**Background**

A toy company with its own tool room, parts shop and hand assembly line wants a remote control robot dinosaur, a T. rex, for children from 3 years. It will be sold as a set with its handset. The line has no robots and no skilled adjusters, so pieces must go together one way only and need no tuning.

**Goals**

- Drive forwards and backwards at 0.3 m/s or more on hard floors, and turn on the spot both ways.
- Roar, play music and light its eyes.
- Mouth, arms and tail should move, under power or by hand. The arms must stay where the child leaves them.
- Obey sixteen commands from a handset 3 m away on any side, held 0.5 m above the floor by a seated child.
- Drive for 30 minutes on one charge.
- Survive being held fast with the power on, and being pushed along the floor.

**Constraints**

- 100,000 sets a year.
- Dinosaur: at most 270 mm long, 160 mm high, 105 mm wide and 350 g, to suit the carton and a small child's hands.
- Handset: at most 150 x 80 x 30 mm.
- It must stand on a 10 degree slope, whichever way it faces.
- The dinosaur runs at 3.7 V from a rechargeable lithium cell, charged in place through a USB Type-C socket. The handset takes two AAA cells (IEC R03).
- Toy safety to ASTM F963. Anything that can be gripped must hold against a 67 N pull, and battery covers may open only with a tool.
- Indoor use, with dust, carpet fluff and hair. No water.
- Parts and labour: at most 11 US dollars a set, tooling apart.

---

X runs from snout to tail, Y from the middle plane and Z from the floor, all in mm.

**What the child and the floor ask of it**

1. **Load cases.** At the 350 g limit, a 10 degree climb needs 3.43 N x 0.174 = 0.60 N, or 0.006 N m at each of two 42 mm wheels. The harder cases are a held wheel, a forced push and the 67 N pull.

**Rolling on three points**

2. **Wheels, not walking legs.** Walking needs cranks and balance in each leg, and the thigh is only 13.4 deep inside, while a size 130 motor is 15.1 across its flats. The cost aim settles it: the legs are fixed covers outside two driven wheels. One motor with a steering castor would save a motor but cannot spin both ways on the spot, so each wheel has its own.

3. **Stance.** The tyres touch at X 137, 62.5 apart, and a free roller hidden in the front foot touches at X 71. With an estimated 64% of the weight on the tyres, the centre of mass lies 18 inside the line from roller to tyre. A 10 degree slope then allows it to be 18 / tan 10 = 102 high, near the animal's back. A heel between the wheels lands when the nose has risen about 9 degrees.

**Two drives in one narrow belly**

4. **Ratio.** 0.3 m/s needs 136 rpm. Spur stages of 8:32, 10:36 and 10:36 give 51.84:1, so a 9,000 rpm motor turns the wheel at 174 rpm, or 0.38 m/s unloaded. A worm would be shorter, but the wheel cannot turn it, so every push would load its teeth.

5. **Layout.** The motors lie across the body side by side, 20.1 between centres. Each is held at its front by one gear case and at its back by the other. Both drives use the same pieces, so one set of moulds serves both. The closed cases keep hair from the gears.

6. **Clutch.** The rated 0.7 mN m at the motor gives 0.7 x 51.84 x 0.7 efficiency = 0.025 N m at the wheel. The output gear runs free on the axle and drives it through six 45 degree ridges under a 5.1 N spring. They start to ride at 5.1 N x 3.65 mm x tan(45 + 11) = 0.028 N m and click over at about 0.035. The motor's stall is worth about 0.056, so at 3.7 V a held wheel clicks and the motor keeps turning. A tyre carrying 0.94 N, with a friction of 0.8, slips at 0.94 x 0.8 x 0.021 = 0.016, so normal driving stays below the clutch.

**Colour by layers**

7. **Skins.** Painting would need masks and labour, so each colour is its own moulding. The white chest is innermost, the green trunk lies over it and the grey saddle over that. Each is 1.6 thick with a 0.4 gap. Chest, trunk, saddle and head split on the middle plane, so most bosses and pegs draw straight from the mould.

**A head that sees the handset**

8. **Infrared, not radio.** Radio has no blind side but needs a radio chip and approval at both ends. Infrared serves the cost aim. The receiver stands inside the second crest nub, which is black polycarbonate that passes infrared. The cap's top ahead of it hides anything lower than about 15 degrees over the snout.

9. **Neck.** Trunk bosses sit in grooves on the head's tongue. With two screws out, head and jaw slide off as one unit.

**Parts the child moves**

10. **No more motors.** Powering jaw, arms and tail would add up to four drives and their cost. The jaw rests on a stop and lifts 15 degrees. Each arm swings 30 degrees either way on a 7 mm peg, and a 1 mm O-ring squeezed into a 0.8 gap holds it. The tail sways on three pinned joints.

**Power and wires**

11. **Cell.** The motors take at most 0.4 A each when running and the electronics about 0.1 A, so 600 mAh lasts 0.6 / 0.9 = 0.67 h, or 40 minutes. The cell lies in the backpack, about 15 ahead of the axle, and is changed from above. Charging is at 0.25 A through a socket under the belly.

12. **Leads.** Only leads with the same pin-out share a plug type, so a wrong fit does no damage. The two motor plugs can still be swapped. No wire crosses a moving joint. The controller stops the motors after a second above 0.85 A.

**Sixteen keys in one hand-sized shell**

13. **Handset.** Sixteen separate switches would each need placing and soldering. One silicone mat with sixteen domes closes printed contacts instead. The two AAA cells lie side by side behind the board, which keeps the depth to 26. A wall parts the plus and minus contacts.

**How the pieces are made**

- Shells, gear cases, wheel hubs and keys: ABS, injection moulded. They need even walls, draft, rounded inside corners and gates on hidden faces.
- Gears, clutch dogs and roller: moulded acetal, for low friction. Gates keep off the running faces of gears and dogs.
- Crest and eyes: moulded polycarbonate. Tyres: moulded TPE, stretched over a bead.
- Contact mat: silicone, pressed over carbon pills.
- Axles: cold-headed steel, knurled for dog and hub.
- Springs are coiled, cell contacts stamped, and boards etched and soldered.
- Bought: motors, cell, speaker, switch, receiver, lamps, sockets, pins, screws, inserts, washers and O-rings.

**Assembly and service**

1. Press pinions on the motors. Load each axle with spring and output gear, and press on the dog to the axle's shoulder.
2. Fill and close each gear case, then screw the two together.
3. Fit arms, speaker, charge board and roller pin to the chest halves. Close them round gearbox, roller and switch, and press on the wheels.
4. Build the head round its board and crest.
5. Screw the main board into the left trunk half. Add chest and head, plug in the leads and close the right half.
6. Fit saddle, legs, jaw, tail, backpack and cell.
7. Load the handset from its face: panel, keys, mat, board, back shell.

For service, captive screws open both battery covers. Head, backpack, saddle and tail must come off before the trunk can be opened.

**Check against the brief**

- Speed: 0.38 m/s unloaded; on the floor, to be tested.
- Turning on the spot: to be tested. The drives are separate, but the front roller must slide sideways.
- Sound and lit eyes: met; loudness to be tested.
- Moving mouth, arms and tail: met, by hand. The arms' hold is to be tested.
- Sixteen commands: the handset has a key for each; that the controller obeys them all is to be tested.
- Control from any side at 0.5 m height: missed straight ahead. At 3 m the handset must be about 0.9 m up to clear the snout. The 3 m range is to be tested. The receiver and its nub must rise until they see over the snout at 6 degrees, a little under the handset's 7; how far has to be worked out, within the 18 left in height.
- 30 minutes: 40 calculated, to be tested.
- Held fast with the power on: shown at 3.7 V only (0.035 against 0.056 N m). Near 3 V the stall is worth about 0.045, and one motor then draws 0.73 A, which needn't trip the controller. The spread of spring and ridge friction has to be worked out against that. Pushing and ridge wear are to be tested.
- Assembly one way only: missed for the two motor plugs and for the slide switch, which also fits turned half round; the driving test must catch both. The main board fits both ways too. Plugs, switch and board must each be made to fit one way only.
- Volume: every plastic piece is moulded, but 100,000 sets a year isn't shown; mould cavities, cycle times and assembly minutes have to be worked out.
- Dinosaur: about 242 x 92 x 142 high and an estimated 300 g; met.
- Handset: 135 x 71 x 26; met.
- 10 degree slope: estimated to stand to 15 without tipping, to be tested. There is no brake, so only drag in the gears and motors keeps it from rolling. It must exceed the 0.006 N m at each wheel, or a brake must be added.
- 3.7 V cell, USB Type-C and AAA cells: met.
- 67 N pull: missed by calculation at the arm's peg. It is the weak spot, at an estimated 56 MPa, and ABS yields at about 40, so the peg must be thicker, and its sleeve, O-ring and washer wider to match. The head cap has one screw, at its front, so a pull on the brow levers on it; it needs a second hold near the brow. All that can be gripped is still to be tested.
- Battery covers: met, screwed. The rest of ASTM F963 is to be tested.
- Dust and hair: to be tested. The gears are closed in, but hair can wind round the axles and the open front roller.
- Cost: not costed; parts and labour must be added up against the 11 dollars before release. Two motors, shared drive pieces, infrared, unpainted shells and the one-piece mat serve it.
- Trade-off: against a wall the drive can lift the nose until the heel lands and unloads the tyres.

The model that follows has none of these changes yet. All of them hold up its release: an arm could break off in a child's hand, and the rest are needed to meet the brief.

design.py (build123d, millimetres) builds the pieces and their assembly, and ends with product, the parts list, where each made piece names the folder of its shop programs. Its other words: bodies: what moves as one, the first standing still; joins: how the copies of a body hold; joints: a tree, each at 0 in the pose drawn; stops: copies that meet at the end of a range; couples: gears, screws, belts and cables; rolls: how it runs on the floor; cables: drawn only; order: each copy with the way it comes from, and how far; show: about six seconds of the product at work; along: threaded on before the wire is fixed; beside: lies by the product; bends: pressed aside as the other moves; yearly: how many are made in a year; spec: the ratings, loads, sizes and flows of such a product; drives: what moves each axis. Part 1 of 4:

FILE: design.py
"""Remote-controlled toy T. rex on two driven wheels, with its infrared handset."""

import functools
import math
from bisect import bisect
from itertools import accumulate

from build123d import *

# X runs from the snout to the tail, Z up from the floor; the animal's left is -Y.


def tan(degrees):
    return math.tan(math.radians(degrees))


def box(x0, y0, x1, y1, radius=0.0):
    return [(x0, y0, radius), (x1, y0, radius), (x1, y1, radius), (x0, y1, radius)]


def both(half):
    """An outline that is symmetric about its first axis, from the corners on one side."""
    return [*half, *((c[0], -c[1], *c[2:]) for c in reversed(half) if c[1])]


def abreast(half):
    """An outline that is symmetric about its second axis."""
    return [*half, *((-c[0], *c[1:]) for c in reversed(half) if c[0])]


def on_board(point, origin):
    """A point (x, z) of the side view, on a board that stands upright about origin with its parts toward the animal's right."""
    return (origin[0] - point[0], point[1] - origin[1], *point[2:])


def polar(centre, radius, degrees):
    return (centre[0] + radius * math.cos(math.radians(degrees)), centre[1] + radius * math.sin(math.radians(degrees)))


def sloped(x, z, degrees):
    """A plane through (x, 0, z) that rises toward the tail."""
    return Plane((x, 0, z), Vector(1, 0, 0).rotate(Axis.Y, -degrees), Vector(0, 0, 1).rotate(Axis.Y, -degrees))


# ---------------------------------------------------------------- sizes of the skin
# Ribs are (x0, z0, x1, z1, half width, crest, fullness below, fullness above); outlines are (x, z, corner radius).

WALL = 1.6
GAP = 0.4  # between shells that lie over one another
LAYER = WALL + GAP
RELIEF = 0.5  # depth of engraved lines and panels

# The white chest is the innermost skin; the green trunk lies one layer over it, the grey saddle two.
BODY = [
    (69, 12, 59, 106, 20.3, 0.35, 3, 3.5), (81, 10, 72, 108, 22, 0.35, 3, 3.5), (92, 9.5, 82, 100.5, 24, 0.37, 3.5, 3.2),
    (101, 9, 91, 96, 25.7, 0.38, 4, 3), (112, 9, 103, 94, 26.5, 0.4, 5, 3), (130, 8, 124, 92.5, 26.5, 0.4, 5, 3),
    (148, 10, 136, 92.5, 26.5, 0.4, 5, 3), (158, 19, 142, 92.3, 26.3, 0.42, 4, 3), (163, 33, 147, 91.8, 24.3, 0.46, 2.8, 2.8),
    (172.3, 44.5, 152, 91, 19.8, 0.5, 2.5, 2.6), (177.7, 55.5, 158, 90.3, 14, 0.5, 2.9, 2.4), (179.1, 66.8, 165, 90, 9.8, 0.5, 2.5, 2.3),
    (187.5, 75, 178, 91, 8, 0.47, 2.3, 2.3)]
BODY_ENDS = ((11, 5, 2.6), (5, 2, 2))  # (depth, corner radius, fullness) of each rounded end
HEAD = [
    (0.5, 111, 11.5, 136, 16, 0.18, 6, 4), (13, 107.2, 21, 139.3, 16.5, 0.18, 6, 4), (26.5, 103.4, 31, 137.2, 16.5, 0.22, 4.5, 4),
    (37, 95, 41, 132.2, 17, 0.33, 3, 3.5), (45, 90.5, 49, 130.3, 20, 0.38, 3, 3.5), (56, 87, 57, 130, 22, 0.4, 3.5, 4),
    (68, 84, 66, 128.5, 22.2, 0.38, 3.5, 3.5), (77, 84, 74, 124, 21.3, 0.38, 3.5, 3), (84.5, 85, 82.5, 116, 19.5, 0.4, 3.5, 2.5)]
HEAD_ENDS = ((6, 2, 2.5), (12, 4, 2.2))
NECK_CUT = [(69, 70, 0), (73, 102.5, 2), (100, 102, 0), (100, 70, 0)]  # what the head gives up to the trunk
TRUNK_EDGE = [(69.9, 75.5, 0), (77, 65, 3), (92, 54, 0), (104, 44, 6), (109, 41.5, 0), (115, 37.5, 0), (120.5, 37.5, 0), (128, 44, 8), (146, 44.5, 8),
              (154, 43, 0), (161.5, 37, 0), (162.5, 46, 4), (168.5, 51.5, 0), (176.3, 57.5, 2), (177.3, 64.5, 0), (200, 64.5, 0), (200, 100.7, 0), (73.2, 102.2, 2)]
CHEST_EDGE = [(50, -5, 0), (50, 82, 0), (69, 82, 3), (82, 72, 0), (95, 65.5, 5), (107, 57, 0), (112, 50, 3), (152, 50, 3), (158, 60, 3), (176, 62, 0), (184, 60, 0), (184, -5, 0)]
CAP_EDGE = [(0, 128, 0), (15, 128.5, 1), (26, 133.5, 14), (36, 130, 14), (46, 120, 1), (50, 125, 5), (57.5, 128, 8), (65.5, 122, 8), (66.5, 109.5, 1), (75, 106, 10), (95, 104, 0), (95, 150, 0), (0, 150, 0)]
NOSE_RIDGE = [(11, -17.5, 11, -9, 9, 0.35, 2.4, 1.6), (17, -18.5, 17, -8, 16.5, 0.3, 2.6, 1.5), (26, -18.8, 26, -8, 18.3, 0.3, 2.6, 1.5), (34, -18.8, 34, -8, 12, 0.35, 2.4, 1.6), (44, -19, 44, -9, 5, 0.4, 2.2, 2)]
NOSE_RIDGE_Z = 124
BROW = [(45, -21.7, 45, -8.6, 22, 0.45, 4, 2.8), (51, -24.2, 51, -7.5, 29.5, 0.35, 4.2, 2.5), (58, -25.7, 58, -7.5, 31.5, 0.35, 4.1, 2.4), (66, -25.7, 66, -8.5, 27.5, 0.4, 4, 2.6), (75.5, -23, 75.5, -9.5, 19, 0.45, 3.6, 2.8)]
BROW_Z = 104
CAP_CREASES, CREASE_R = [(27.5, -12.5, 138), (65, -13.5, 129)], 0.8  # a point where the nose ridge rises from the cap, and one where the brow does; their blend
NOSTRIL = [(16, 118), (18, 123.5), (24, 126), (29.5, 124), (30, 119.5), (25, 117), (20, 114)]
UPPER_LIP, UPPER_LIP_Y = [(0.5, 112.6, 0.8), (2.6, 119.4, 1), (9, 120, 0), (9, 112, 0)], 12.5
CHEEK_LINE = [(41.3, 122), (38.7, 115), (38, 102)]
NOSE_VALLEY = [(5, -7.5), (14, -6.5), (30, -5.5)]  # x, y
EYELID = [(44, 108, 0), (47.6, 126.7, 2), (50.9, 129.8, 4), (57.7, 130.8, 15), (64.6, 128.4, 5), (67.3, 123.4, 3), (68.6, 104.5, 0)]
EYE = [(47.5, 117), (50.5, 122.5), (57, 125.3), (62.5, 122), (65, 115), (62, 110.8), (56, 109.8), (50, 112)]
EYE_CENTRE = (56.5, 117)
CREST_NUBS = [[(35, 130, 0), (35.5, 139.8, 0.8), (41, 137.5, 1), (42, 128, 0)], [(44, 123, 0), (44.2, 136.3, 0.8), (53.6, 136.1, 0.8), (53.8, 123, 0)],
              [(64, 123, 0), (64.8, 134, 0.8), (71.5, 130.5, 1), (72.5, 118, 0)], [(74.7, 118, 0), (75.2, 128.5, 0.8), (81, 123, 2), (81.5, 112, 0)]]
NECK_FIN = [(89, 94, 0), (91, 98.5, 1), (97, 99.8, 2), (98.6, 98.5, 0.5), (98.6, 93, 0)]

# Jaw: a boat whose ribs hang from the level JAW_TOP.
JAW_TOP = 108
JAW = [(5, -16, 5, 16, 41, 0.5, 6, 6), (13, -17, 13, 17, 43.5, 0.5, 6.5, 6.5), (22, -17.8, 22, 17.8, 45, 0.5, 6, 6), (35, -21.5, 35, 21.5, 44.5, 0.5, 5, 5),
       (46, -25, 46, 25, 43, 0.5, 4.5, 4.5), (57, -26.4, 57, 26.4, 39.5, 0.5, 5, 5), (68, -27, 68, 27, 41, 0.5, 7.5, 7.5), (80, -27.1, 80, 27.1, 43, 0.5, 8, 8)]
JAW_FRONT, JAW_WALL = (9, 7.5, 3.2), 2.6
JAW_EDGE = [(-5, 55, 0), (-5, 84.3, 0), (22.5, 84.3, 1), (28, 90.5, 5), (37, 94.3, 8), (52.5, 92.5, 6), (58, 104.5, 7), (68.5, 106, 9), (77, 98, 10), (76, 83, 14), (66, 72.5, 6), (60.5, 72, 0), (60.5, 55, 0)]
JAW_PIVOT = (65, 93)

# Hind leg, toe cap and arm.
HIP_CENTRE = (133, 61)
HIP = [(108.5, 56), (112, 68), (121.5, 76.5), (135, 79.3), (147.5, 75.5), (154.5, 65), (152, 52.5), (142, 43.5), (128, 41), (115, 45)]
HIP_SEAT_Y, HIP_Y, LEG_IN_Y, SHANK_Y, FOOT_Y = 29.5, 44.5, 36, 43, 46
SHANK = [(114, 48, 0), (115, 37, 2), (131, 26, 1), (128, 14, 0), (143, 14, 0), (145.5, 17, 2), (152, 22.5, 2.5), (146, 30.5, 6), (136.5, 37, 2), (139, 48, 0)]
CUFF_LINE = [(113.5, 39.3), (119, 37.2), (126, 36.1), (139, 36.3)]
FOOT = [(116, 29.5, 2), (120, 11, 1), (143.5, 7.5, 2.5), (145, 21, 4), (131, 25.5, 6)]
TOE = [(102.5, 14, 1), (105.5, 25.5, 9), (116, 28, 0.5), (119.6, 11.3, 0.5)]
CLAW_LINES = [[(105.5, 12, 0), (107.5, 20.5, 9), (118, 25, 0), (118, 24.2, 0), (108.3, 20, 8.2), (106.3, 12, 0)],
              [(110, 11, 0), (111.3, 17, 6), (119.5, 20, 0), (119.5, 19.2, 0), (112, 16.4, 5.2), (110.8, 11, 0)]]
SHOULDER = (86, 57)
ARM_Y, ARM_TOE_IN = 26.5, 5
ARM_CREASES = [[(80, 52.5), (88.5, 60.5)], [(60, 52), (70.3, 50.5), (75.5, 55)], [(57.6, 55), (56.6, 50.6)]]
ARM = [(94.5, 53, 90.5, 66, 5, 0.5, 2.4, 2.4), (86, 49, 82, 65.5, 6.3, 0.5, 2.4, 2.4), (79, 46.5, 75.5, 60.5, 6.4, 0.5, 2.4, 2.4), (72, 46, 70.5, 54.5, 5.4, 0.5, 2.6, 2.6),
       (64, 47.7, 64, 54.8, 4.6, 0.5, 2.6, 2.6), (58.5, 49.3, 57.5, 56.5, 4.2, 0.5, 2.4, 2.4), (56, 49, 51.5, 55.7, 4.6, 0.5, 2.4, 2.4), (55, 47.8, 48, 50, 4.4, 0.5, 2.4, 2.4),
       (55.2, 45.6, 50.5, 44.5, 3.4, 0.5, 2.4, 2.4), (56.6, 43.2, 54.2, 41.5, 2.2, 0.5, 2.4, 2.4)]

# Chest: front foot, round belly with its boss, and the drum behind each wheel.
FRONT_FOOT = [(63.5, 4, 2), (60.5, 10, 1.5), (67, 21.5, 1.5), (80, 22, 0), (105, 16, 0), (101.5, 4, 1.5)]
FRONT_FOOT_Y = 15
FOOT_BOSS = (69, 11)
BELLY_CENTRE, BOSS_CENTRE = (89.5, 31), (92, 31)
AXLE = (137, 21)
WHEEL_D, WHEEL_IN_Y, WHEEL_W = 42, 27.5, 7.5
FLANK_LINE = [(104.3, 44), (106.5, 29), (108, 14)]
WHEEL_RIM, WHEEL_RIM_Y = box(105, 14, 125, 35), 29  # what lies in this box of a rim round the tyre

# Saddle. Its top edge follows the underside of the backpack.
SADDLE_EDGE = [(99.5, 99.4, 0), (98.8, 94, 0), (96.3, 86, 6), (98, 80.5, 2), (114.8, 73.3, 0.6), (123, 79.3, 10), (137, 82, 22), (151, 76.5, 14), (157.5, 69, 0.6), (173, 79, 3), (182, 82.4, 0), (173.3, 98, 0), (153, 98, 0), (151, 103.8, 0)]
PEDESTAL, PEDESTAL_Y = [(101.5, 82, 3), (149, 86, 3), (148.5, 114, 3), (100.5, 110, 3)], 17.5
PEDESTAL_LINE = [(113.5, 92, 0), (114, 97, 0), (136.5, 98.8, 0), (137, 93.5, 0), (136.2, 93.5, 0), (135.8, 98, 0), (114.8, 96.3, 0), (114.3, 92, 0)]
SIDE_FIN = [(133, 83.6, 133, 87.5, 25, 0.4, 3, 3), (143, 82, 142, 91, 26.3, 0.3, 4, 2.6), (154, 81.8, 151, 94.5, 27.3, 0.25, 5, 2.4), (164, 82.3, 157, 94.5, 27.5, 0.25, 5, 2.4)]
SIDE_LOBE = [(148.5, 82.5), (154, 78.3), (160.5, 76.8), (163, 80), (161, 84), (154, 85)]
LOBE_Y, LOBE_HOLLOW = 25.8, [(152, 85.8, 0.6), (155.5, 80.2, 1), (160, 79.3, 0.8), (158.6, 85.8, 0.6)]
LOUVRES = [((104 - 0.7 * k, 90 - 2.9 * k), (116.5 - 1.1 * k, 87.5 - 3.4 * k)) for k in range(4)]
LOUVRE_PANEL = [(103.2, 91.7, 1), (118, 88.7, 1), (113.9, 75.7, 1), (100.4, 80.6, 1)]
SADDLE_PEGS, SADDLE_SCREW, PEG_D = [(121, 85), (157, 74.5)], (133, 98.3), 3

# Backpack. Its outlines are (x, y) on its own seam.
PACK_TILT, PACK_DEPTH = 5, 7.8
PACK = sloped(130, 110, PACK_TILT)
PACK_PLAN = both([(-30, 9, 2), (-27.5, 17.5, 2.5), (-19, 22, 4), (18, 20, 3), (27, 12, 3)])
PACK_NOSE, NOSE_DEPTH, NOSE_TOP = box(-31.6, -8.6, -22, 8.6, 1), 6.4, 5.4  # the block on its front
LID_RIM, LID_DECK, LID_TOP = 3.2, 6.4, 8.4
DECK_PLAN = both([(-27, 8, 2), (-21, 18.5, 4), (16, 17.5, 3), (26, 10.5, 3)])
SHIELD_PLAN = both([(-23.5, 7, 2), (-18, 12.5, 3), (-8, 11, 3), (3, 0, 3)])
CHEVRON_PLAN = both([(6.5, 0, 3), (-9, 15.2, 0.6), (15, 14.6, 3), (24.5, 8.5, 3)])
POD = [(-11, 18.5, -11, 22.3, 1.6, 0.5, 2, 2), (5, 15.5, 5, 24, 4.2, 0.5, 2.2, 2.2), (22, 13.5, 22, 24.6, 5.4, 0.5, 2.4, 2.4), (33, 13.5, 33, 24, 5.2, 0.5, 2.4, 2.4)]

# Tail. Each link has a seam plane through its front joint; its ribs are (along the seam, half width, height above, depth below).
TAIL_LEAN = 30  # of the three joint axes from upright
TAIL_UP = Vector(0, 0, 1).rotate(Axis.Y, -TAIL_LEAN)
TAIL_JOINTS = [(178, 81), (206.5, 90.8), (226, 93.8)]
TAIL_SLOPES = [19, 8.7]
TAIL_WALL = 1.5
TAIL_RIBS = [[(-13, 17.8, 23.5, 18.5), (0, 16.8, 19.7, 16.5), (12, 14, 16, 14.6), (20, 11.8, 13.4, 13.3), (24.5, 8.8, 10.6, 9.8), (30, 7.8, 10.2, 8.4), (35, 7.2, 9, 7.6)],
             [(-9, 12.3, 15.8, 13.5), (0, 11.6, 15, 11.7), (12, 9.3, 13, 8.8), (24, 7.2, 10.6, 6), (35, 5.4, 7.8, 3.2)]]
TAIL_MOUTHS = [[(149.5, 103.5, 0), (167, 88.3, 10), (174.3, 79.5, 10), (186.5, 60, 0), (245, 60, 0), (245, 120, 0), (148, 120, 0)],
               [(190, 106, 0), (196, 96, 6), (204, 90.5, 5), (210.5, 77, 0), (245, 77, 0), (245, 120, 0), (190, 120, 0)]]
TAIL_FINS = [[(160, 95, 0), (167, 102.5, 14), (177, 106, 0.7), (177, 96, 0)], [(196.5, 100.5, 0), (211, 110, 25), (227.5, 111.8, 0.7), (225.3, 106.5, 3), (226.5, 100, 0)]]
FIN_PANELS = [[(165, 98.6, 0), (169.7, 102.2, 0.5), (173.7, 101.8, 0.5), (173.3, 97, 0)], [(201.5, 101.5, 0), (211.2, 107.7, 0.5), (214.5, 106.2, 0.5), (220.6, 107.9, 0.5), (222.5, 101.5, 0)]]
TAIL_RING, TAIL_SLOTS = (188, 92.5), [((164.5, 93.5), (176, 95.5)), ((168, 90.3), (178, 92.3))]
TAIL_PIN_D, TAIL_SCREWS, TAIL_JOIN, TAIL_SWAY = [5, 4], [14, 11.5], 1.6, [10, 10, 13]
TAIL_PIN_ENDS, TAIL_FLOAT, THRUST_T = [{1: 7.5, -1: 7.5}, {1: -1, -1: 2.7}], 0.3, 1.4  # from each joint to the tip of its upper (1) and lower (-1) pin
TIP_CUT, TIP_GAP, TIP_LIFT = [(226.5, 90, 0), (235.5, 105, 0), (250, 105, 0), (250, 90, 0)], 1.1, 0.5
KEEL = [(-3, -5.6, -3, 5.6, 6, 0.5, 2.6, 2.6), (10, -5.3, 10, 5.3, 4.4, 0.5, 2.6, 2.6), (21, -4.2, 21, 4.2, 3, 0.5, 2.6, 2.6)]

# Handset: x across its face, y up it, z out of it from the seam.
HANDSET = abreast([(16, 30, 1.5), (20.5, 35.8, 3), (64, 26.5, 5), (67.5, 0, 60), (64.5, -26.8, 5), (37.5, -35.5, 4), (29.5, -35.5, 3), (22.5, -31.3, 2)])
PANEL = abreast([(18, 24.7, 2), (22, 26.7, 2), (36, 24.6, 20), (52.5, 19, 2), (54.8, 0.5, 60), (53, -18, 2), (33, -25.7, 2), (23, -22.7, 2)])
HANDSET_WALL, FRONT_H, BACK_H, HANDSET_LEAN = 2, 8, 16.7, 8  # depths
HANDSET_PLACE, HANDSET_TURN = (-49.9, 102.4), -27
PANEL_LINES = [[(-34, 23), (-29, 19.7), (29, 19.7), (34, 23)], [(-46, -19.2), (-36, -19.5), (-31.5, -17), (-22, -17)], [(46, -19.2), (36, -19.5), (31.5, -17), (22, -17)], [(0, 6), (0, -9.5)]]
GRIP_RIBS, GRIP_RIB_W = [(67.3, 6), (67.7, 0.8), (67.5, -4.4)], 3.2  # x of the crest, y
CLUSTER_X, CLUSTER_Y, UP_KEY_Y, SIDE_KEY_X = 33, 0.8, 11, 12.5
KEY_PLANS = {  # each about the dome under it
    "arrow": abreast([(8.9, 3.5, 1), (11, 0.6, 1), (3.7, -3.9, 1)]),
    "turn": both([(3.9, 7.2, 1), (1.3, 9.1, 1), (-5, 2.6, 1)]),
    "centre": box(-4.8, -3.7, 4.8, 3.7, 1),
    "function": both([(3.3, 7.4, 1), (1.2, 9.2, 1), (-3.9, 3.6, 1)]),
    "power": abreast([(11.5, 3.5, 1.2), (3.6, -3.8, 1.2)]),
    "corner": abreast([(7, -3, 1.1), (0, 5.4, 1.1)])}
KEYS = {  # (x, y, turn) of each copy
    "arrow": [(s * CLUSTER_X, CLUSTER_Y + t * UP_KEY_Y, 90 - 90 * t) for s in (-1, 1) for t in (1, -1)],
    "turn": [(s * CLUSTER_X + t * SIDE_KEY_X, CLUSTER_Y, 90 - 90 * t) for s in (-1, 1) for t in (1, -1)],
    "centre": [(s * CLUSTER_X, CLUSTER_Y, 0) for s in (-1, 1)],
    "function": [(s * 7.2, CLUSTER_Y, 90 - 90 * s) for s in (-1, 1)],
    "power": [(0, 14.8, 0)],
    "corner": [(-13.8, -16.4, 0), (0, -14.6, 180), (13.8, -16.4, 0)]}
DOMES = [(x, y) for copies in KEYS.values() for x, y, _ in copies]

# ---------------------------------------------------------------- sizes of the inside

# Pan-head screws of 2.3 for plastics, in cored bosses.
SCREW_D, SCREW_L, SCREW_HEAD_D, SCREW_HEAD_H = 2.3, 8, 4.4, 1.9
PILOT_D, CLEAR_D, BOSS_D, WELL_D, TUBE_D = 1.84, 2.6, 4.7, 5, 7.4
SPIGOT, SCREW_FLOOR, PILOT_MOST = 1, 1.6, 19
DRIVER_WAY_D = 3.1  # for a PH0 blade of 2.5
PLAY = 0.15  # round what is laid between two halves
LEAD = 0.3  # chamfer that leads a peg into its seat
CORNER_R, ROOT_R, LEAN = 0.7, 0.5, 3  # inside corners between walls, and at the roots of ribs; the draft of windows where the mould shuts on itself
LONG_SCREW_L = 14  # through the neck and the arms' pegs

# Battery covers: an M2 screw in a brass insert. A keeper, cemented over its head, lets it come free of the insert but not of the cover.
CAPTIVE_D, CAPTIVE_L, CAPTIVE_HEAD_D, CAPTIVE_HEAD_H, CAPTIVE_FLOOR, CAPTIVE_LIFT = 2, 5, 4, 1.6, 1.5, 3.7
INSERT_D, INSERT_L, KEEPER_D, KEEPER_T = 3, 4, 5.2, 1.3
KEEPER_Z = CAPTIVE_FLOOR + CAPTIVE_HEAD_H + CAPTIVE_LIFT
HEAD_SCREWS = [(34, 110), (74.5, 107.3)]
NECK_SCREWS = [(79.5, 94.5), (90, 77)]
NECK_GUSSETS = [(NECK_SCREWS[k], end) for k, end in ((0, (93, 97.5)), (0, (73.5, 93.2)), (1, (77, 80.5)), (1, (96, 80)))]  # the ends of the neck bosses' ribs
TRUNK_SCREWS = [(153, 80), (169, 72)]
CHEST_SCREWS = [(72.5, 40), (107.5, 18.5), (164.5, 54)]

# Head.
NECK_TONGUE = [(72, 103.5, 0), (81.6, 103, 0), (97.3, 74.7, 4.5), (88, 69.4, 4.5), (74.3, 93.2, 1), (71, 93.2, 0)]
TONGUE_T, NECK_RIB = 3, box(72.9, 103.2, 76.1, 106.4)
NECK_GROOVE_Y = TONGUE_T - SPIGOT  # the floor of the grooves in which the trunk's bosses hold the tongue
NECK_WIRE_WAY, NECK_WIRE_Y = box(68, 87, 73.5, 92, 1), 7
EYE_FLOOR_Y, EYE_Y, SOCKET_WALL = 15.5, 24, 1.4
EYE_GATE_NOTCH = box(55.2, 107.5, 58.6, 110.6)
CAP_SCREW_X, CAP_SEAT_Z, CAP_JOINT_Z, CAP_PEG_X, CAP_PEG_D = 21, 138.7, 130, 58, 3
PALATE_SLOPE = 17
PALATE = sloped(13, 107.15, -PALATE_SLOPE)
UPPER_TEETH = [(10.8, 9.5, 102.3), (21, 11.2, 98.8)]  # x, y and the height of the tip
CREST_TS, CREST_WEB_T = (2.2, 3.2, 2.2, 2.2), 1  # half widths; the second nub is hollow, and houses the infrared receiver
CREST_WEB = [(35, 131, 0), (42, 129.5, 0), (52, 127, 0), (55, 123, 1), (62, 123, 1), (64, 126, 0), (72, 122, 0), (80, 115.5, 0), (80, 112, 0), (77.8, 112, 0), (70, 114.5, 3), (62, 118.5, 3), (40, 121, 3), (35, 124, 1)]
CREST_PINS, CREST_GUSSET = [(40.5, 125), (68.3, 117.8)], (65, 117)
RECEIVER_X, RECEIVER_TOP, RECEIVER_L, RECEIVER_W, RECEIVER_H = 48.9, 134.7, 6.8, 3, 2.3  # a TSOP75 package, which looks up from 2 above the cap
RECEIVER_X0, RECEIVER_X1 = RECEIVER_X - RECEIVER_L / 2, RECEIVER_X + RECEIVER_L / 2
HEAD_BOARD = [(RECEIVER_X0, 102.7, 1), (65, 102.7, 1), (65, 119.6, 1), (RECEIVER_X1, 119.6, 1), (RECEIVER_X1, RECEIVER_TOP, 1), (RECEIVER_X0, RECEIVER_TOP, 1)]
HEAD_BOARD_T, HEAD_PEGS, HEAD_PEG_D, HEAD_BOARD_SOCKET = 0.8, [(48.5, 107), (62, 112.5)], 2.2, (56.4, 106.2)
HEAD_BOARD_Y = (HEAD_BOARD_T + RECEIVER_W) / 2
HEAD_PLAN, HEAD_HOLES = [on_board(corner, EYE_CENTRE) for corner in HEAD_BOARD], [(on_board(p, EYE_CENTRE), HEAD_PEG_D + 0.1) for p in HEAD_PEGS]
LAMPS = {"left": (EYE_CENTRE[0], 117.4), "right": (EYE_CENTRE[0], 114.6)}  # one on each face of the head board
LAMP_LEG_X, LAMP_HOLE_D, LAMP_RISE, EYE_WINDOW, EYE_WINDOW_D = 1.25, 0.9, 2.4, (EYE_CENTRE[0], 116), 7
JAW_PEG_D, JAW_PEG_TIP_D, JAW_CAP_D, JAW_RING_D, JAW_BOSS_Y, JAW_SEAT_Y, JAW_ROOT_Y = 6, 4, 15, 7, 23.4, 25.7, 26.9
JAW_STREAKS, CHIN_LINE = [((27, 74), (41, 81)), ((34, 71), (42, 74.5))], [(21.5, 85.5), (26.6, 80), (28.3, 77.3)]
LOWER_TEETH = [(17.5, 14.7, 83.5, 6.8), (28.5, 16.3, 85, 8.8)]  # x, y, the height of the root and the length
JAW_PEG_END, JAW_PEG_BORE = 16, 1.6
JAW_STOP = box(60.5, 67.5, 65.5, 74)
JAW_LIFT = 15

# Shoulders: a peg in a sleeve, with a squeezed O-ring for friction. Two keys along the peg stiffen it, and stop in wider pockets of the sleeve.
ARM_SWING, ARM_PEG_D, SLEEVE_D, SLEEVE_IN_Y, SLEEVE_OUT_Y, RING_GAP, WASHER_T = 30, 7, 14.2, 17, 25.4, 0.8, 0.8
ARM_KEY_D, ARM_KEY_HALF, ARM_KEY_Y, ARM_KEY_WAY = 10.6, 30, 21.4, 195  # across the keys, half a key's angle, where they end, where they point
ARM_RIBS = [((86, 56.6), (70, 49.8)), ((87.8, 49.5), (84, 65))]
SLEEVE_GUSSETS, SLEEVE_GUSSET_L = (-25, 15, 105, 150, 190, 230, 285), 17
SHOULDER_ROOM_D = 20

# Trunk and chest.
CHEST_KEYS, CHEST_KEY_D = [(102, 54), (156, 48)], 4
HIP_KEYS, HIP_KEY_D, HIP_JOINT_Y = [(144, 66), (122, 56)], 4, 38
TOE_PEGS, TOE_PEG_D, TOE_Y = [(108.5, 17.5), (113, 22)], 2.4, 37.5
ROLLER, ROLLER_D, ROLLER_W = (71, 6.5), 13, 12
DRUM_D, DRUM_Y = 34, 26.8
HEEL, HEEL_Y = [(143, 10, 0), (151, 2.5, 3), (156.5, 2.5, 2), (155.5, 22, 0), (143, 22, 0)], 6  # a skid between the wheels, which lands when the nose has risen 9 degrees
SPEAKER_D, SPEAKER_T, SPEAKER_Y = 27, 5, 10
SWITCH, SWITCH_W, SWITCH_THROW = (86.4, 5.7, 99.1, 12.1), 6.7, 2.2  # x0, z0, x1, z1 of an SS12D10
SWITCH_X, KNOB, SWITCH_PITCH, SWITCH_PIN_L = (SWITCH[0] + SWITCH[2]) / 2, 3.9, 4.7, 4
BOARD, BOARD_Y, BOARD_T = (97, 62.4, 145, 86.4), 10, 1.6  # x0, z0, x1, z1
BOARD_SCREWS = [(101, 66.4), (141, 82.4)]
BOARD_CENTRE = ((BOARD[0] + BOARD[2]) / 2, (BOARD[1] + BOARD[3]) / 2)
BOARD_CORNER, BOARD_HOLE_D = 2, 2.7
MAIN_PLAN = [on_board(corner, BOARD_CENTRE) for corner in box(*BOARD, BOARD_CORNER)]
MAIN_HOLES = [(on_board(p, BOARD_CENTRE), BOARD_HOLE_D) for p in BOARD_SCREWS]
SOCKETS = {"cell": (-2.5, -8.5), "right motor": (-19.2, -8.5), "left motor": (-10.7, -8.5), "switch": (6, -8.5), "speaker": (13.5, -8.5), "charger": (20, -1), "head": (16, 8.5)}  # on the main board
# Only leads of one pin-out share a plug. Each series: pitch, the header's length beyond its pins, its width and height, and the height with the plug in.
PLUG_SERIES = {"JST PH": (2, 3.9, 4.5, 6, 8), "JST ZH": (1.5, 3, 3.5, 4.5, 5.6), "Molex PicoBlade": (1.25, 3, 3.2, 4.2, 5.7)}
HEAD_WAYS, PLUG_PITCH = 4, PLUG_SERIES["JST PH"][0]
PLUGS = {"cell": ("JST PH", 2), "charger": ("JST PH", 2), "switch": ("JST PH", 3), "head": ("JST PH", HEAD_WAYS),
         "right motor": ("JST ZH", 2), "left motor": ("JST ZH", 2), "speaker": ("Molex PicoBlade", 2)}  # series and ways

# The charge board stands in the belly, on a screw boss of the chest. Its socket looks down through the seam, into a groove that clears the plug.
CHARGE_BOARD = [(102, 11.3, 1), (122, 11.3, 1), (122, 17.7, 1), (119.2, 20.3, 1), (116.6, 28.5, 1), (102, 28.5, 1)]  # cut back for the gearbox to pass
CHARGE_SCREW, CHARGE_SOCKET = (105, 25.5), (113, 25.3)
PORT_X, PORT_Z, PORT_W, PORT_T, PORT_L = 116.5, 10.1, 8.94, 3.2, 6.8  # a USB Type-C receptacle
PORT_GROOVE, PORT_WALL, CHARGE_Y = box(PORT_X - 6.5, 0, PORT_X + 6.5, PORT_Z - 0.2), 1.2, PORT_T / 2 + BOARD_T
CHARGE_PLAN = [on_board(corner, CHARGE_SCREW) for corner in CHARGE_BOARD]
CHARGE_HOLES = [(on_board(p, CHARGE_SCREW), d) for p, d in ((CHARGE_SCREW, BOARD_HOLE_D), (CHEST_SCREWS[1], BOSS_D + 0.3))]
PACK_SCREW_X, PACK_SCREW_Y, PACK_SEAT = -8, 7, -14.3  # on the backpack's seam plane
PACK_SCREWS = [(PACK_SCREW_X, s * PACK_SCREW_Y) for s in (-1, 1)]
PACK_WIRE_WAY, CELL_LEAD_X = box(9.5, -3.5, 16.5, 3.5, 1), 13.2  # wide enough for the cell's plug
GATE_POCKET, GATE_POCKET_H = box(15, -2, 19.2, 2, 0.8), 0.6  # under the backpack, for the vestiges of the saddle's gates
CELL = (-26.5, -12.5, 10.5, 12.5)  # x0, y0, x1, y1 of a protected 802535 pouch cell
CELL_PAD, CELL_PAD_T, CELL_PAD_SQUEEZED = (-19, -9, 6, 9), 3, 2  # foam, which leaves the pouch room to swell
CELL_T, CELL_PLUG, CELL_PLUG_T, LID_SCREW = 8, (-11, 13.8, 6, 18.8), 5, (20.5, 0)
# Two hooks hold the lid's front: it is laid on a little ahead, and slid back until their toes are under two lips of the base.
HOOK_X, HOOK_Y, HOOK_L, HOOK_W, TOE_L, HOOK_T, LID_SLIDE = -20.4, 15.5, 3, 2.6, 1.9, 2.2, 2

# Each drive: a 130 motor, spur stages of 8:32, 10:36 and 10:36, and a sprung dog clutch. Places are (across, along the train) from the axle.
MODULE, SHIFT, BACKLASH, RUNNING = 0.5, 0.4, 0.05, 0.12
STAGES = [(8, 32), (10, 36), (10, 36)]
REACH = [MODULE * sum(stage) / 2 + BACKLASH for stage in STAGES]
RATIO = math.prod(wheel / pinion for pinion, wheel in STAGES)
SECOND_PIN, FIRST_PIN = (0, REACH[2]), (0, REACH[2] + REACH[1])
OWN_MOTOR, OTHER_MOTOR = (-REACH[0], FIRST_PIN[1]), (REACH[0], FIRST_PIN[1])
GEAR_LEAN = 12
DRIVE = Plane((AXLE[0], 0, AXLE[1]), Vector(1, 0, 0).rotate(Axis.Y, -GEAR_LEAN), (0, -1, 0))
CASE_WALL, MOTOR_FACE, WEB_TOP, COVER_IN, COVER_OUT = 1.3, 12.6, 15, 23, 24.3
MOTOR_D, MOTOR_FLATS, MOTOR_L, MOTOR_SHAFT, MOTOR_SHAFT_L = 20.1, 15.1, 25, 9.4, 38  # size 130, the FA-130 outline
MOTOR_NOSE_D, MOTOR_NOSE_L, MOTOR_TAIL_D, MOTOR_TAIL_L = 6.15, 1.7, 10, 2.3  # its two bearing bosses, which the cases centre
MOTOR_TAG_Y, MOTOR_TAG_Z, PINION_BORE, PIN_BORE, CLOSE_PLAY = 2.5, -23, 1.95, 1.97, 0.05
PINION_FROM, PINION_TEETH_FROM, PINION_COLLAR_D, PINION_END = 16.5, 18.8, 4.6, 0.5
GEAR_W, FIRST_Y, SECOND_Y, OUTPUT_Y, OUTPUT_W = 2.2, 19.4, 16.8, 9.2, 3
WELL_FLOOR, WELL_R, PIN_D, PIN_L, SHORT_PIN_L, PIN_TO = 8.2, 10.1, 2, 20, 14, 24.5
PIN_Y, SHORT_PIN_Y = PIN_TO - PIN_L, PIN_TO - SHORT_PIN_L
AXLE_D, AXLE_TIP_D, AXLE_NECK_D, AXLE_HEAD_D, AXLE_FROM, AXLE_HEAD_TO, AXLE_TO = 3, 2.6, 4, 5.7, 1.5, 3, 33.5
DOG_D, DOG_FROM, DOG_TO, DOG_TEETH, DOG_TOOTH_H = 10, OUTPUT_Y + OUTPUT_W, 16.4, 6, 0.5
BEARING_D, PIN_BOSS_D, PIN_BOSS_TO = 7, 4.4, 26.3
GEARBOX_SEAT_Y = COVER_OUT + 0.1  # the chest's pads, between which the gearbox lies
COVER_SCREWS = [(-13.4, 5.8), (13.4, 5.8)]
COVER_PIN_D, COVER_SLOT, COVER_PLAY = PIN_D + 0.03, 0.4, 0.4  # the pins' seats, the travel in the slotted one, and the play round the spigots
MOTOR_SEAT_D, GUTTER = 13.5, 0.8
GEAR_HUB_D, GEAR_HUB_TO, GATE_STEP_X, GATE_STEP_H = 5.4, FIRST_Y + GEAR_W + 0.3, 1.6, 0.6
CASE_SCREW, CASE_DOWEL_X, CASE_DOWEL_D = (3.2, 36), 6, 2.2
RIM_D, HUB_WEB, TYRE_STRETCH = 36, 1.8, 0.022
CLUTCH_SPRING_D, CLUTCH_WIRE, CLUTCH_SPRING_L = 5.3, 0.5, OUTPUT_Y - AXLE_HEAD_TO
HUB_FROM = WHEEL_IN_Y - 0.3
AXLE_PROFILE = [(0, AXLE_FROM), (AXLE_HEAD_D / 2 - 0.2, AXLE_FROM), (AXLE_HEAD_D / 2, AXLE_FROM + 0.2), (AXLE_HEAD_D / 2, AXLE_HEAD_TO), (AXLE_NECK_D / 2, AXLE_HEAD_TO), (AXLE_NECK_D / 2, DOG_FROM),
                (AXLE_D / 2, DOG_FROM), (AXLE_D / 2, HUB_FROM - 0.35), (AXLE_TIP_D / 2, HUB_FROM), (AXLE_TIP_D / 2, AXLE_TO - 0.4), (AXLE_TIP_D / 2 - 0.3, AXLE_TO), (0, AXLE_TO)]
CASE_PLAN = abreast([(7, -12, 9), (17, 3, 5), (17, 10, 3), (19.5, 14, 3), (19.5, 34.9, 6)])
COVER_PLAN = abreast([(11.6, -11.6, 11), (11.6, 13, 3), (15, 17, 3), (15, 33.6, 9)])

# Handset.
LIP, LIP_H = 1.05, 1.2
PANEL_Z, PANEL_T, KEY_TOP, KEY_FLANGE, KEY_TRAVEL = 6.6, 1.6, 9.6, 0.9, 0.8
KEY_BOARD, KEY_BOARD_Z = (-53, -21, 53, 22), 0.25
MAT_Z, MAT_T, DOME_TOP = KEY_BOARD_Z + BOARD_T, 0.8, 6.9
AIR_WAY_W, AIR_WAY_H = 1.5, 0.25  # grooves in the mat's underside
HANDSET_SCREWS = [(sx * 48.5, CLUSTER_Y + sy * 14.5) for sx in (-1, 1) for sy in (-1, 1)]
KEY_BOARD_PLAN, KEY_HOLES = box(*KEY_BOARD, BOARD_CORNER), [(p, BOARD_HOLE_D) for p in HANDSET_SCREWS]
BOARD_PROPS = [(x, y) for x in (-19, 19) for y in (-9, 3)]
EMITTER_Y, EMITTER_WAY_D = 24.2, 5.15
BAY, BAY_FLOOR, DOOR_T = (-25, -17, 25, 5), -4, 1.5  # for two AAA cells (IEC R03)
CELL_ROWS, CELL_Z, AAA_L = (-11.4, -0.6), -9.4, 44.3
DOOR, DOOR_SCREWS = box(-35.5, -18.8, 35.5, 6.8, 3), [(-30.5, -6), (30.5, -6)]
DOOR_JOINT_Z = KEEPER_Z + KEEPER_T + 0.1 - BACK_H
PILL_D, PILL_T, PILL_Z = 3, 0.5, MAT_Z + KEY_TRAVEL
CONTACT_T, CONTACT_W, CONTACT_H, CONTACT_TAIL = 0.3, 10, 10.6, 3
LINK_W = CONTACT_W + CELL_ROWS[1] - CELL_ROWS[0]
POLE_WALL_T, POLE_WALL_L, POLE_WALL_PLAY = 1.2, 0.9, 0.2  # a wall between the plus and the minus contact
END_W = CELL_ROWS[1] - CELL_ROWS[0] - POLE_WALL_T - 2 * POLE_WALL_PLAY
END_CONTACT = abreast([(1, -CONTACT_TAIL, 0.4), (1, 0, 0.3), (END_W / 2, 0, 0.5), (END_W / 2, CONTACT_H, 1)])
LINK_TAIL_X = (CELL_ROWS[1] - CELL_ROWS[0]) / 2
LINK_CONTACT = abreast([(LINK_TAIL_X - 1, 0, 0.3), (LINK_TAIL_X - 1, -CONTACT_TAIL, 0.4), (LINK_TAIL_X + 1, -CONTACT_TAIL, 0.4), (LINK_TAIL_X + 1, 0, 0.3), (LINK_W / 2, 0, 0.5), (LINK_W / 2, CONTACT_H, 1)])
CELL_SPRING_D, CELL_SPRING_WIRE, CELL_SPRING_L = 5.5, 0.5, BAY[2] - BAY[0] - 2 * CONTACT_T - AAA_L
SUPPLY_SOCKET, SUPPLY_PLUG_H = (-41.5, -3), 8.6  # where the cells' lead plugs into the key board


# ---------------------------------------------------------------- forms

SIDE = Plane.XZ  # side outlines (x, z) lie here, and rise toward the left flank
XY, DOWN = Plane.XY, Plane((0, 0, 0), (1, 0, 0), (0, 0, -1))
ON_END = (Align.CENTER, Align.CENTER, Align.MIN)
ALL = 300  # longer than any piece


def closed(faces):
    """The solid that these faces enclose."""
    solid = Solid(Shell(faces))
    return solid if solid.volume > 0 else Solid(solid.wrapped.Reversed())


def arch(a, b, rise, crest, fullness, slope, spans):
    """A rib from a to b that stands out by rise at the share crest of its length. Fullness: 2 an ellipse, 6 nearly square."""
    top, fine = a + (b - a) * crest, []
    for foot, n, turns in ((a, fullness[0], range(60)), (b, fullness[1], range(60, -1, -1))):
        lean = min(slope * rise.length / (foot - top).length, 0.6)
        for k in turns:
            out, up = (abs(f(k * math.pi / 120)) ** (2 / n) * (k != zero) for f, zero in ((math.cos, 60), (math.sin, 0)))
            fine.append((top + (foot - top) * (out * (1 - lean * up)) + rise * up, (top - foot) * lean + rise))
    run = [0, *accumulate((q[0] - p[0]).length for p, q in zip(fine, fine[1:]))]
    spots = [(bisect(run, s := run[-1] * k / spans) - 1, s) for k in range(1, spans)]
    points = [a, *(fine[i][0] + (fine[i + 1][0] - fine[i][0]) * ((s - run[i]) / (run[i + 1] - run[i])) for i, s in spots), b]
    ways = [fine[0][1].normalized() * (run[-1] / spans), fine[-1][1].normalized() * (-run[-1] / spans)]
    return Edge.make_spline(points, ways, parameters=list(range(spans + 1)), scale=False)


def set_back(rise, fullness):
    """How far a rounded, drafted end has fallen back at that share of its height."""
    return 0.15 * rise + 0.85 * (1 - (1 - rise**fullness) ** (1 / fullness))


def risen(back, fullness):
    low, high = 0.0, 1.0
    for _ in range(30):
        middle = (low + high) / 2
        low, high = (middle, high) if set_back(middle, fullness) < back else (low, middle)
    return high


def hull(ribs, start, end, inset=0.0, at=SIDE, up=None, draft=2.0, spans=14, count=24, sink=0.0):
    """Half a sculpted body, standing on the plane at, lofted through ribs (x0, y0, x1, y1, height, crest, fullness 0, fullness 1).
    start, end: (depth, corner radius, fullness) rounds that end off, None leaves it square. inset gives the skin that far inside."""
    steps = [(math.dist(a[:2], b[:2]) + math.dist(a[2:4], b[2:4])) / 2 for a, b in zip(ribs, ribs[1:])]
    knots = [0, *accumulate(steps)]
    rates = [[(v - u) / h for u, v in zip(a, b)] for a, b, h in zip(ribs, ribs[1:], steps)]
    slopes = [rates[0], *([2 * p * q / (p + q) if p * q > 0 else 0 for p, q in zip(a, b)] for a, b in zip(rates, rates[1:])), rates[-1]]
    up = Vector(up or at.z_dir)
    rise, reach = up.dot(at.z_dir), 0.4 * min(steps)

    def between(s):
        k = min(max(bisect(knots, s) - 1, 0), len(steps) - 1)
        t, h = (s - knots[k]) / steps[k], steps[k]
        if not 0 <= t <= 1:
            return [a + (b - a) * t for a, b in zip(ribs[k], ribs[k + 1])]
        return [(1 + 2 * t) * (1 - t) ** 2 * a + t * (1 - t) ** 2 * h * p + t * t * (3 - 2 * t) * b + t * t * (t - 1) * h * q for a, b, p, q in zip(ribs[k], ribs[k + 1], slopes[k], slopes[k + 1])]

    def station(share, inset):
        """The rib at that share of the length. Rounded ends take the same share of every skin, so that the skins nest."""
        s = share * knots[-1]
        backs = [(how, min(way / how[0], 1), side) for how, way, side in ((start, s, 1), (end, knots[-1] - s, -1)) if how]
        s += sum(side * inset / rise * (1 - back) for _, back, side in backs) - sink * ((1 - share) ** 8 * (not start) - share**8 * (not end))
        near = [between(s + k * reach) for k in (-2, -1, 0, 1, 2)]
        r = [(a + 2 * b + c) / 4 for a, b, c in zip(*near[1:4])]
        feet = [Vector(r[0], r[1]), Vector(r[2], r[3])]
        across = (feet[1] - feet[0]).normalized()
        moves = [Vector(near[4][i] - near[0][i], near[4][i + 1] - near[0][i + 1]) for i in (0, 2)]
        slants = [min(m.length / m.cross(across).length, 2.2) for m in moves]
        height, corner = r[4] - inset / rise * math.hypot(1, (near[4][4] - near[0][4]) / (4 * reach)), 0
        for (depth, radius, n), back, _ in backs:
            height *= risen(back, n)
            corner += max(radius - inset, 0.5) * (1 - math.sqrt(1 - (1 - back) ** 2))
        feet = [f + across * (side * (inset * slant / rise + corner)) for f, side, slant in zip(feet, (1, -1), slants)]
        return feet[0], feet[1], height, r[5], r[6:8], max(slants)

    low, high = (how[0] * set_back(0.08, how[2]) / knots[-1] if how else 0 for how in (start, end))
    shares = [low + (1 - high - low) * (1 - math.cos(math.pi * k / 160)) / 2 for k in range(161)]
    fine = [station(share, 0) for share in shares]
    run = [0, *accumulate(math.hypot(((q[0] - p[0]).length + (q[1] - p[1]).length) / 2, q[2] - p[2]) for p, q in zip(fine, fine[1:]))]
    arches = []
    for k in range(count):
        i = min(bisect(run, s := run[-1] * k / (count - 1)) - 1, 159)
        a, b, height, crest, fullness, slant = station(shares[i] + (shares[i + 1] - shares[i]) * (s - run[i]) / (run[i + 1] - run[i]), inset)
        arches.append(arch(at.from_local_coords(a), at.from_local_coords(b), up * height, crest, fullness, tan(draft) * slant, spans))
    skin = Shell.make_loft([Wire([a]) for a in arches]).face()
    rims = sorted(skin.edges(), key=lambda e: abs(at.to_local_coords(e @ 0.5).Z))
    chords = [Edge.make_line(e @ 0, e @ 1) for e in rims[2:]]
    return closed([skin, Face(Wire([*rims[:2], *chords])), *(Face(Wire([e, c])) for e, c in zip(rims[2:], chords))])


def outline(corners, inset=0.0, z=0.0):
    """A closed outline through corners (x, y, radius), moved inward by inset. Corners without a radius steer one smooth curve."""
    points = [Vector(c[0], c[1], z) for c in corners]
    sense = math.copysign(1, sum(p.cross(q).Z for p, q in zip(points, points[1:] + points[:1])))
    ways = [(q - p).normalized() for p, q in zip(points, points[1:] + points[:1])]
    inward = [Vector(-w.Y, w.X) * sense for w in ways]
    points = [p + (inward[k - 1] + inward[k]) * (inset / (1 + inward[k - 1].dot(inward[k]))) for k, p in enumerate(points)]
    if len(corners[0]) == 2:
        return Wire([Edge.make_spline(points, periodic=True, parameters=list(range(len(points) + 1)))])
    bends = []
    for k, (p, corner) in enumerate(zip(points, corners)):
        turn = math.atan2(ways[k - 1].cross(ways[k]).Z, ways[k - 1].dot(ways[k]))
        radius = max(corner[2] - inset * math.copysign(1, turn * sense), 0.2)
        leg = radius * math.tan(abs(turn) / 2)
        middle = p + (ways[k] - ways[k - 1]).normalized() * (radius / math.cos(turn / 2) - radius)
        bends.append((p - ways[k - 1] * leg, middle, p + ways[k] * leg) if corner[2] else (p, None, p))
    edges = []
    for k, (bend, following) in enumerate(zip(bends, bends[1:] + bends[:1])):
        if (following[0] - bend[2]).dot(ways[k]) < 0.01:
            raise ValueError(f"no straight is left after corner {corners[k]} at an inset of {inset:.2f}")
        edges += [Edge.make_three_point_arc(*bend)] if bend[1] is not None else []
        edges.append(Edge.make_line(bend[2], following[0]))
    return Wire(edges)


def pad(corners, base, top, edge=(0, 0), inset=0.0, draft=1.5, at=SIDE):
    """An outline raised from base to top with draft. edge: (height, width) of the rounding at its top."""
    way = math.copysign(1, top - base)
    high, wide = (max(e - inset, 0.4) if e else 0 for e in edge)
    level = lambda h, more: at * outline(corners, inset + h * tan(draft) + more, base + way * h)
    straight = abs(top - base) - high
    wires = [level(0, 0), level(straight, 0)]
    faces = list(Shell.make_loft(wires, ruled=True).faces())
    if high:
        turns = [math.radians(t) for t in (0, 21, 42, 63, 84)]
        crown = [level(straight + high * math.sin(t) / math.sin(turns[-1]), wide * (1 - math.cos(t))) for t in turns]
        faces += Shell.make_loft(crown).faces()
        wires[1] = crown[-1]
    return closed([*faces, *(Face(w) for w in wires)])


def prism(corners, base=-ALL / 4, top=ALL / 4, inset=0.0, at=SIDE):
    """An outline carried straight from base to top."""
    return Solid.extrude(at * Face(outline(corners, inset, base)), at.z_dir * (top - base))


def post(place, d, base, top, draft=0.5, at=SIDE):
    """A round boss, peg or hole: d across at base, and drawn in by its draft toward top."""
    plane = Plane(at.from_local_coords((*place, base)), at.x_dir, at.z_dir * math.copysign(1, top - base))
    length = abs(top - base)
    return Solid.make_cone(d / 2, d / 2 - length * tan(draft), length, plane) if draft else Solid.make_cylinder(d / 2, length, plane)


def turned(profile, place=(0, 0), at=SIDE):
    """A profile of (radius, height, corner radius) revolved about the normal through place."""
    origin = at.from_local_coords(place)
    face = Plane(origin, at.x_dir, -at.y_dir) * Face(outline([(*corner, 0)[:3] for corner in profile]))
    return Solid.revolve(face, 360, Axis(origin, at.z_dir))

def peg(place, d, base, top, draft=0.5, at=SIDE, lead=LEAD):
    """A post whose tip is chamfered."""
    shank = top - math.copysign(lead, top - base)
    r = d / 2 - abs(shank - base) * tan(draft)
    return turned([(0, base), (d / 2, base), (r, shank), (r - lead, top), (0, top)], place, at)


def seat(place, d, mouth, floor, draft=0.5, at=SIDE, lead=LEAD):
    """A hole whose mouth is chamfered."""
    throat = mouth + math.copysign(lead, floor - mouth)
    return turned([(0, mouth), (d / 2 + lead, mouth), (d / 2, throat), (d / 2 - abs(floor - throat) * tan(draft), floor), (0, floor)], place, at)


def strip(points, width=0.8):
    """The outline of a groove or rib that runs through these points."""
    points = [Vector(p) for p in points]
    normals = [Vector(a.Y - b.Y, b.X - a.X).normalized() for a, b in zip(points, points[1:])]
    mitres = [(a + b) * (width / 2 / (1 + a.dot(b))) for a, b in zip([normals[0], *normals], [*normals, normals[-1]])]
    return [(*tuple(p + m * side)[:2], 0) for side in (1, -1) for p, m in list(zip(points, mitres))[::side]]


def stroke(a, b, width):
    """The outline of a straight groove or rib with rounded ends."""
    way = (Vector(b) - Vector(a)).normalized()
    across = Vector(-way.Y, way.X) * (width / 2)
    return [(p.X, p.Y, width * 0.4) for p in (Vector(a) + across, Vector(a) - across, Vector(b) - across, Vector(b) + across)]


def other_side(shape):
    return shape.mirror(Plane.XZ)


def level(z):
    return XY.offset(z)


@functools.cache
def body(inset):
    return hull(BODY, *BODY_ENDS, inset=inset, count=34, spans=16)


@functools.cache
def skull(inset):
    return hull(HEAD, *HEAD_ENDS, inset=inset, count=28, spans=16)


def depth_at(solid, place, at=SIDE):
    """How far a skin stands off its plane at that place."""
    hits = solid.find_intersection_points(Axis(at.from_local_coords((*place, -1)), at.z_dir))
    return max(at.to_local_coords(point).Z for point, _ in hits)


def engraved(figures, floor):
    """What a set of figures takes out of a skin, down to the skin floor beneath it."""
    return [solid for figure in figures for solid in (figure - floor).solids()]


def pilot(place, top, depth, at=SIDE):
    return post(place, PILOT_D, top, top + depth, at=at)


def bosses(places, screwed, start=0.0, at=SIDE):
    """Screw tubes on the half that takes the heads, pilot bosses on the other."""
    return [post(p, TUBE_D if screwed else BOSS_D + 0.6 * bool(start), start, 30, -0.5, at) for p in places]


def spigots(places, start=0.0, at=SIDE):
    return [peg(p, BOSS_D, start, -start - SPIGOT, at=at) for p in places]


def screw_wells(places, start=0.0, at=SIDE, inset=0.0):
    return [post(p, WELL_D - 2 * inset, start + SPIGOT + SCREW_FLOOR + inset, 31, -0.5, at) for p in places]


def screw_holes(places, screwed, room, start=0.0, at=SIDE):
    if not screwed:
        return [pilot(p, -start - SPIGOT, min(depth_at(room, p, at) + start + SPIGOT - 1, PILOT_MOST), at) for p in places]
    return [seat(p, BOSS_D + PLAY, start, start + SPIGOT, at=at) + post(p, CLEAR_D, start, start + 3, 0, at) + well for p, well in zip(places, screw_wells(places, start, at))]


def captive_well(place, at, inset=0.0):
    """For a captive screw and its keeper; the cover meets the insert on the plane at."""
    head, keeper = CAPTIVE_HEAD_D / 2 + 0.15 - inset, KEEPER_D / 2 + 0.03 - inset
    return turned([(0, 0), (CAPTIVE_D / 2 + 0.2 - inset, 0), (CAPTIVE_D / 2 + 0.2 - inset, CAPTIVE_FLOOR + inset), (head, CAPTIVE_FLOOR + inset), (head + 0.05, KEEPER_Z + inset), (keeper, KEEPER_Z + inset), (keeper, 10), (0, 10)], place, at)


def insert_hole(place, at):
    return post(place, INSERT_D, 0, -INSERT_L - 1, 0.6, at)


def make_screw_keeper():
    with BuildPart() as keeper:
        add(peg((0, 0), KEEPER_D, KEEPER_T, 0, 0, XY, 0.15))
        Hole(DRIVER_WAY_D / 2)
    return keeper.part


# ---------------------------------------------------------------- head


def neck_cut(inset=0.0):
    return pad(NECK_CUT, -1, 30, inset=inset, draft=-1)


def eye_socket():
    return pad(EYE, EYE_FLOOR_Y, 30, inset=-0.1, draft=-0.5)


def eye_gate_notch():
    """Through the foot of the socket's wall, for the vestige of the eye's gate."""
    return pad(EYE_GATE_NOTCH, EYE_FLOOR_Y - SOCKET_WALL - 0.5, EYE_FLOOR_Y + 1.3, draft=LEAN)


def cap_seat():
    """The cap's collar sits in a shallow vee, whose flanks draw from the head's moulds."""
    return pad(box(CAP_SCREW_X - 5, CAP_SEAT_Z, CAP_SCREW_X + 5, 141), 0, 5, draft=LEAN)


def jaw_peg_hole(inset=0.0):
    return post(JAW_PIVOT, JAW_PEG_TIP_D - 2 * inset, JAW_BOSS_Y, 15, 0.6)


def head_notches():
    """Ways through the head's seam: for crest, cap, teeth and wires."""
    top = level(0)
    return [*(pad(nub, 0, half + PLAY, inset=-PLAY - 0.1, draft=LEAN) for nub, half in zip(CREST_NUBS, CREST_TS)),
            post((CAP_SCREW_X, 0), TUBE_D + 0.9, 101, 110, 0, top), post((CAP_SCREW_X, 0), BOSS_D + 0.5, 133, 140, 0, top) + (post((CAP_SCREW_X, 0), TUBE_D + 0.5, 133, 142, 0, top) & cap_seat()),
            post((CAP_PEG_X, 0), CAP_PEG_D + 0.05, 126, 132, 0, top), pad(NECK_WIRE_WAY, 0, NECK_WIRE_Y, inset=-0.15, draft=LEAN)]


def neck_groove():
    """It is open to the tongue's end: with the two neck screws out, head and jaw slide off along it, and the trunk can be opened."""
    upper, lower = (Vector(p) for p in NECK_SCREWS)
    way, width = (lower - upper).normalized(), BOSS_D + PLAY
    return pad(stroke(upper - way * (width / 2), lower + way * 10, width), NECK_GROOVE_Y, TONGUE_T + 0.2, draft=-1)


def head_half(screwed):
    board_face = HEAD_BOARD_T + 0.05 - HEAD_BOARD_Y  # where the right half's posts end
    with BuildPart() as room:
        add(skull(WALL))
        add(neck_cut(-WALL), mode=Mode.SUBTRACT)
        add(pad(EYE, EYE_FLOOR_Y - SOCKET_WALL, 30, inset=-SOCKET_WALL, draft=-0.5), mode=Mode.SUBTRACT)
        add([*bosses(HEAD_SCREWS, screwed), pad(NECK_RIB, 0, 25, draft=-0.5), post(JAW_PIVOT, 7, 15, 30, -0.5)], mode=Mode.SUBTRACT)
        add([*(post(p, 3.6, CREST_WEB_T + 0.05, 30, -0.5) for p in CREST_PINS), *(post(p, 4.2, 0 if screwed else HEAD_BOARD_Y, 30, -0.5) for p in HEAD_PEGS)], mode=Mode.SUBTRACT)
        add(pad(stroke(CREST_GUSSET, CREST_PINS[1], 2.6), EYE_FLOOR_Y - SOCKET_WALL + 0.3, 30, draft=-0.5), mode=Mode.SUBTRACT)
    with BuildPart() as half:
        add(skull(0))
        add(engraved([prism(NOSTRIL, 10, 20), prism(strip(CHEEK_LINE), 10, 20)], skull(RELIEF)), mode=Mode.SUBTRACT)
        add(neck_cut(), mode=Mode.SUBTRACT)
        add([post(JAW_PIVOT, 9, 18, JAW_BOSS_Y, 1), pad(NECK_TONGUE, 0, TONGUE_T), pad(UPPER_LIP, 0, UPPER_LIP_Y, (3, 1), draft=4)])
        add(room.part, mode=Mode.SUBTRACT)
        if screwed:
            add([post(p, 4.2, 0, board_face) for p in HEAD_PEGS])
            add([seat(p, HEAD_PEG_D + 0.1, board_face, 6) for p in HEAD_PEGS], mode=Mode.SUBTRACT)
        else:
            add([*spigots(HEAD_SCREWS), *(peg(p, 2.2, CREST_WEB_T + 0.05, -CREST_WEB_T + 0.1) for p in CREST_PINS), *(peg(p, HEAD_PEG_D, HEAD_BOARD_Y, -1) for p in HEAD_PEGS)])
        add([eye_socket() + post(EYE_WINDOW, EYE_WINDOW_D, 12, 17, 0) + eye_gate_notch(), jaw_peg_hole(), *(post(p, CLEAR_D, -1, 3, 0) for p in NECK_SCREWS)], mode=Mode.SUBTRACT)
        add([neck_groove(), *head_notches(), *screw_holes(HEAD_SCREWS, screwed, skull(WALL))], mode=Mode.SUBTRACT)
    return half.part


def make_head_left():
    return head_half(False)


def make_head_right():
    return other_side(head_half(True))


# ---------------------------------------------------------------- trunk


def hip_seat(inset=0.0):
    return pad(HIP, 17, HIP_SEAT_Y - inset, inset=inset - 0.5, draft=1)


def trunk_trim():
    return pad(TRUNK_EDGE, -5, 45, draft=1, inset=-0.1) - post(SHOULDER, SHOULDER_ROOM_D, 15, 45, -1)


def side_view(corners, plane):
    """The side view of an outline that is given along a sloped plane and square to it."""
    return [(point.X, point.Z, radius) for u, w, radius in corners for point in [plane.from_local_coords((u, 0, w))]]


def pack_pilot():
    return post((PACK_SCREW_X, -PACK_SCREW_Y), PILOT_D + 0.02, PACK_SEAT + 1, PACK_SEAT - 7, at=PACK)


def joint_plane(k):
    """Square to the axis of a tail joint."""
    return sloped(*TAIL_JOINTS[k], TAIL_LEAN)


def tail_pin_way(way=1):
    return post((0, 0), TAIL_PIN_D[0] + 0.3, way * (TAIL_PIN_ENDS[0][way] + 0.5), way * 20, 0, joint_plane(0))


def tail_shelves():
    """Two thrust shelves in the trunk's knuckle: the tail's upper pin stands on one, and the lower pin meets the other when the tail is lifted."""
    top, bottom = TAIL_PIN_ENDS[0][1], TAIL_FLOAT - TAIL_PIN_ENDS[0][-1]
    return [pad(side_view(box(-3.5, w, 15, w + THRUST_T), joint_plane(0)), 0, 25, draft=-0.5) for w in (top - THRUST_T, bottom)]


def trunk_notches():
    """Ways through the trunk's seam: for the tail's pins, the head's tongue and the cell's lead."""
    (front, *_), _, (back, half, _), _ = PACK_WIRE_WAY
    return [tail_pin_way(1), tail_pin_way(-1), pad(box(76, 98.7, 83.8, 104), 0, TONGUE_T + PLAY, inset=-0.08, draft=LEAN),
            pad(side_view(box(front, -22, back, -12), PACK), 0, half, inset=-0.2, draft=LEAN)]
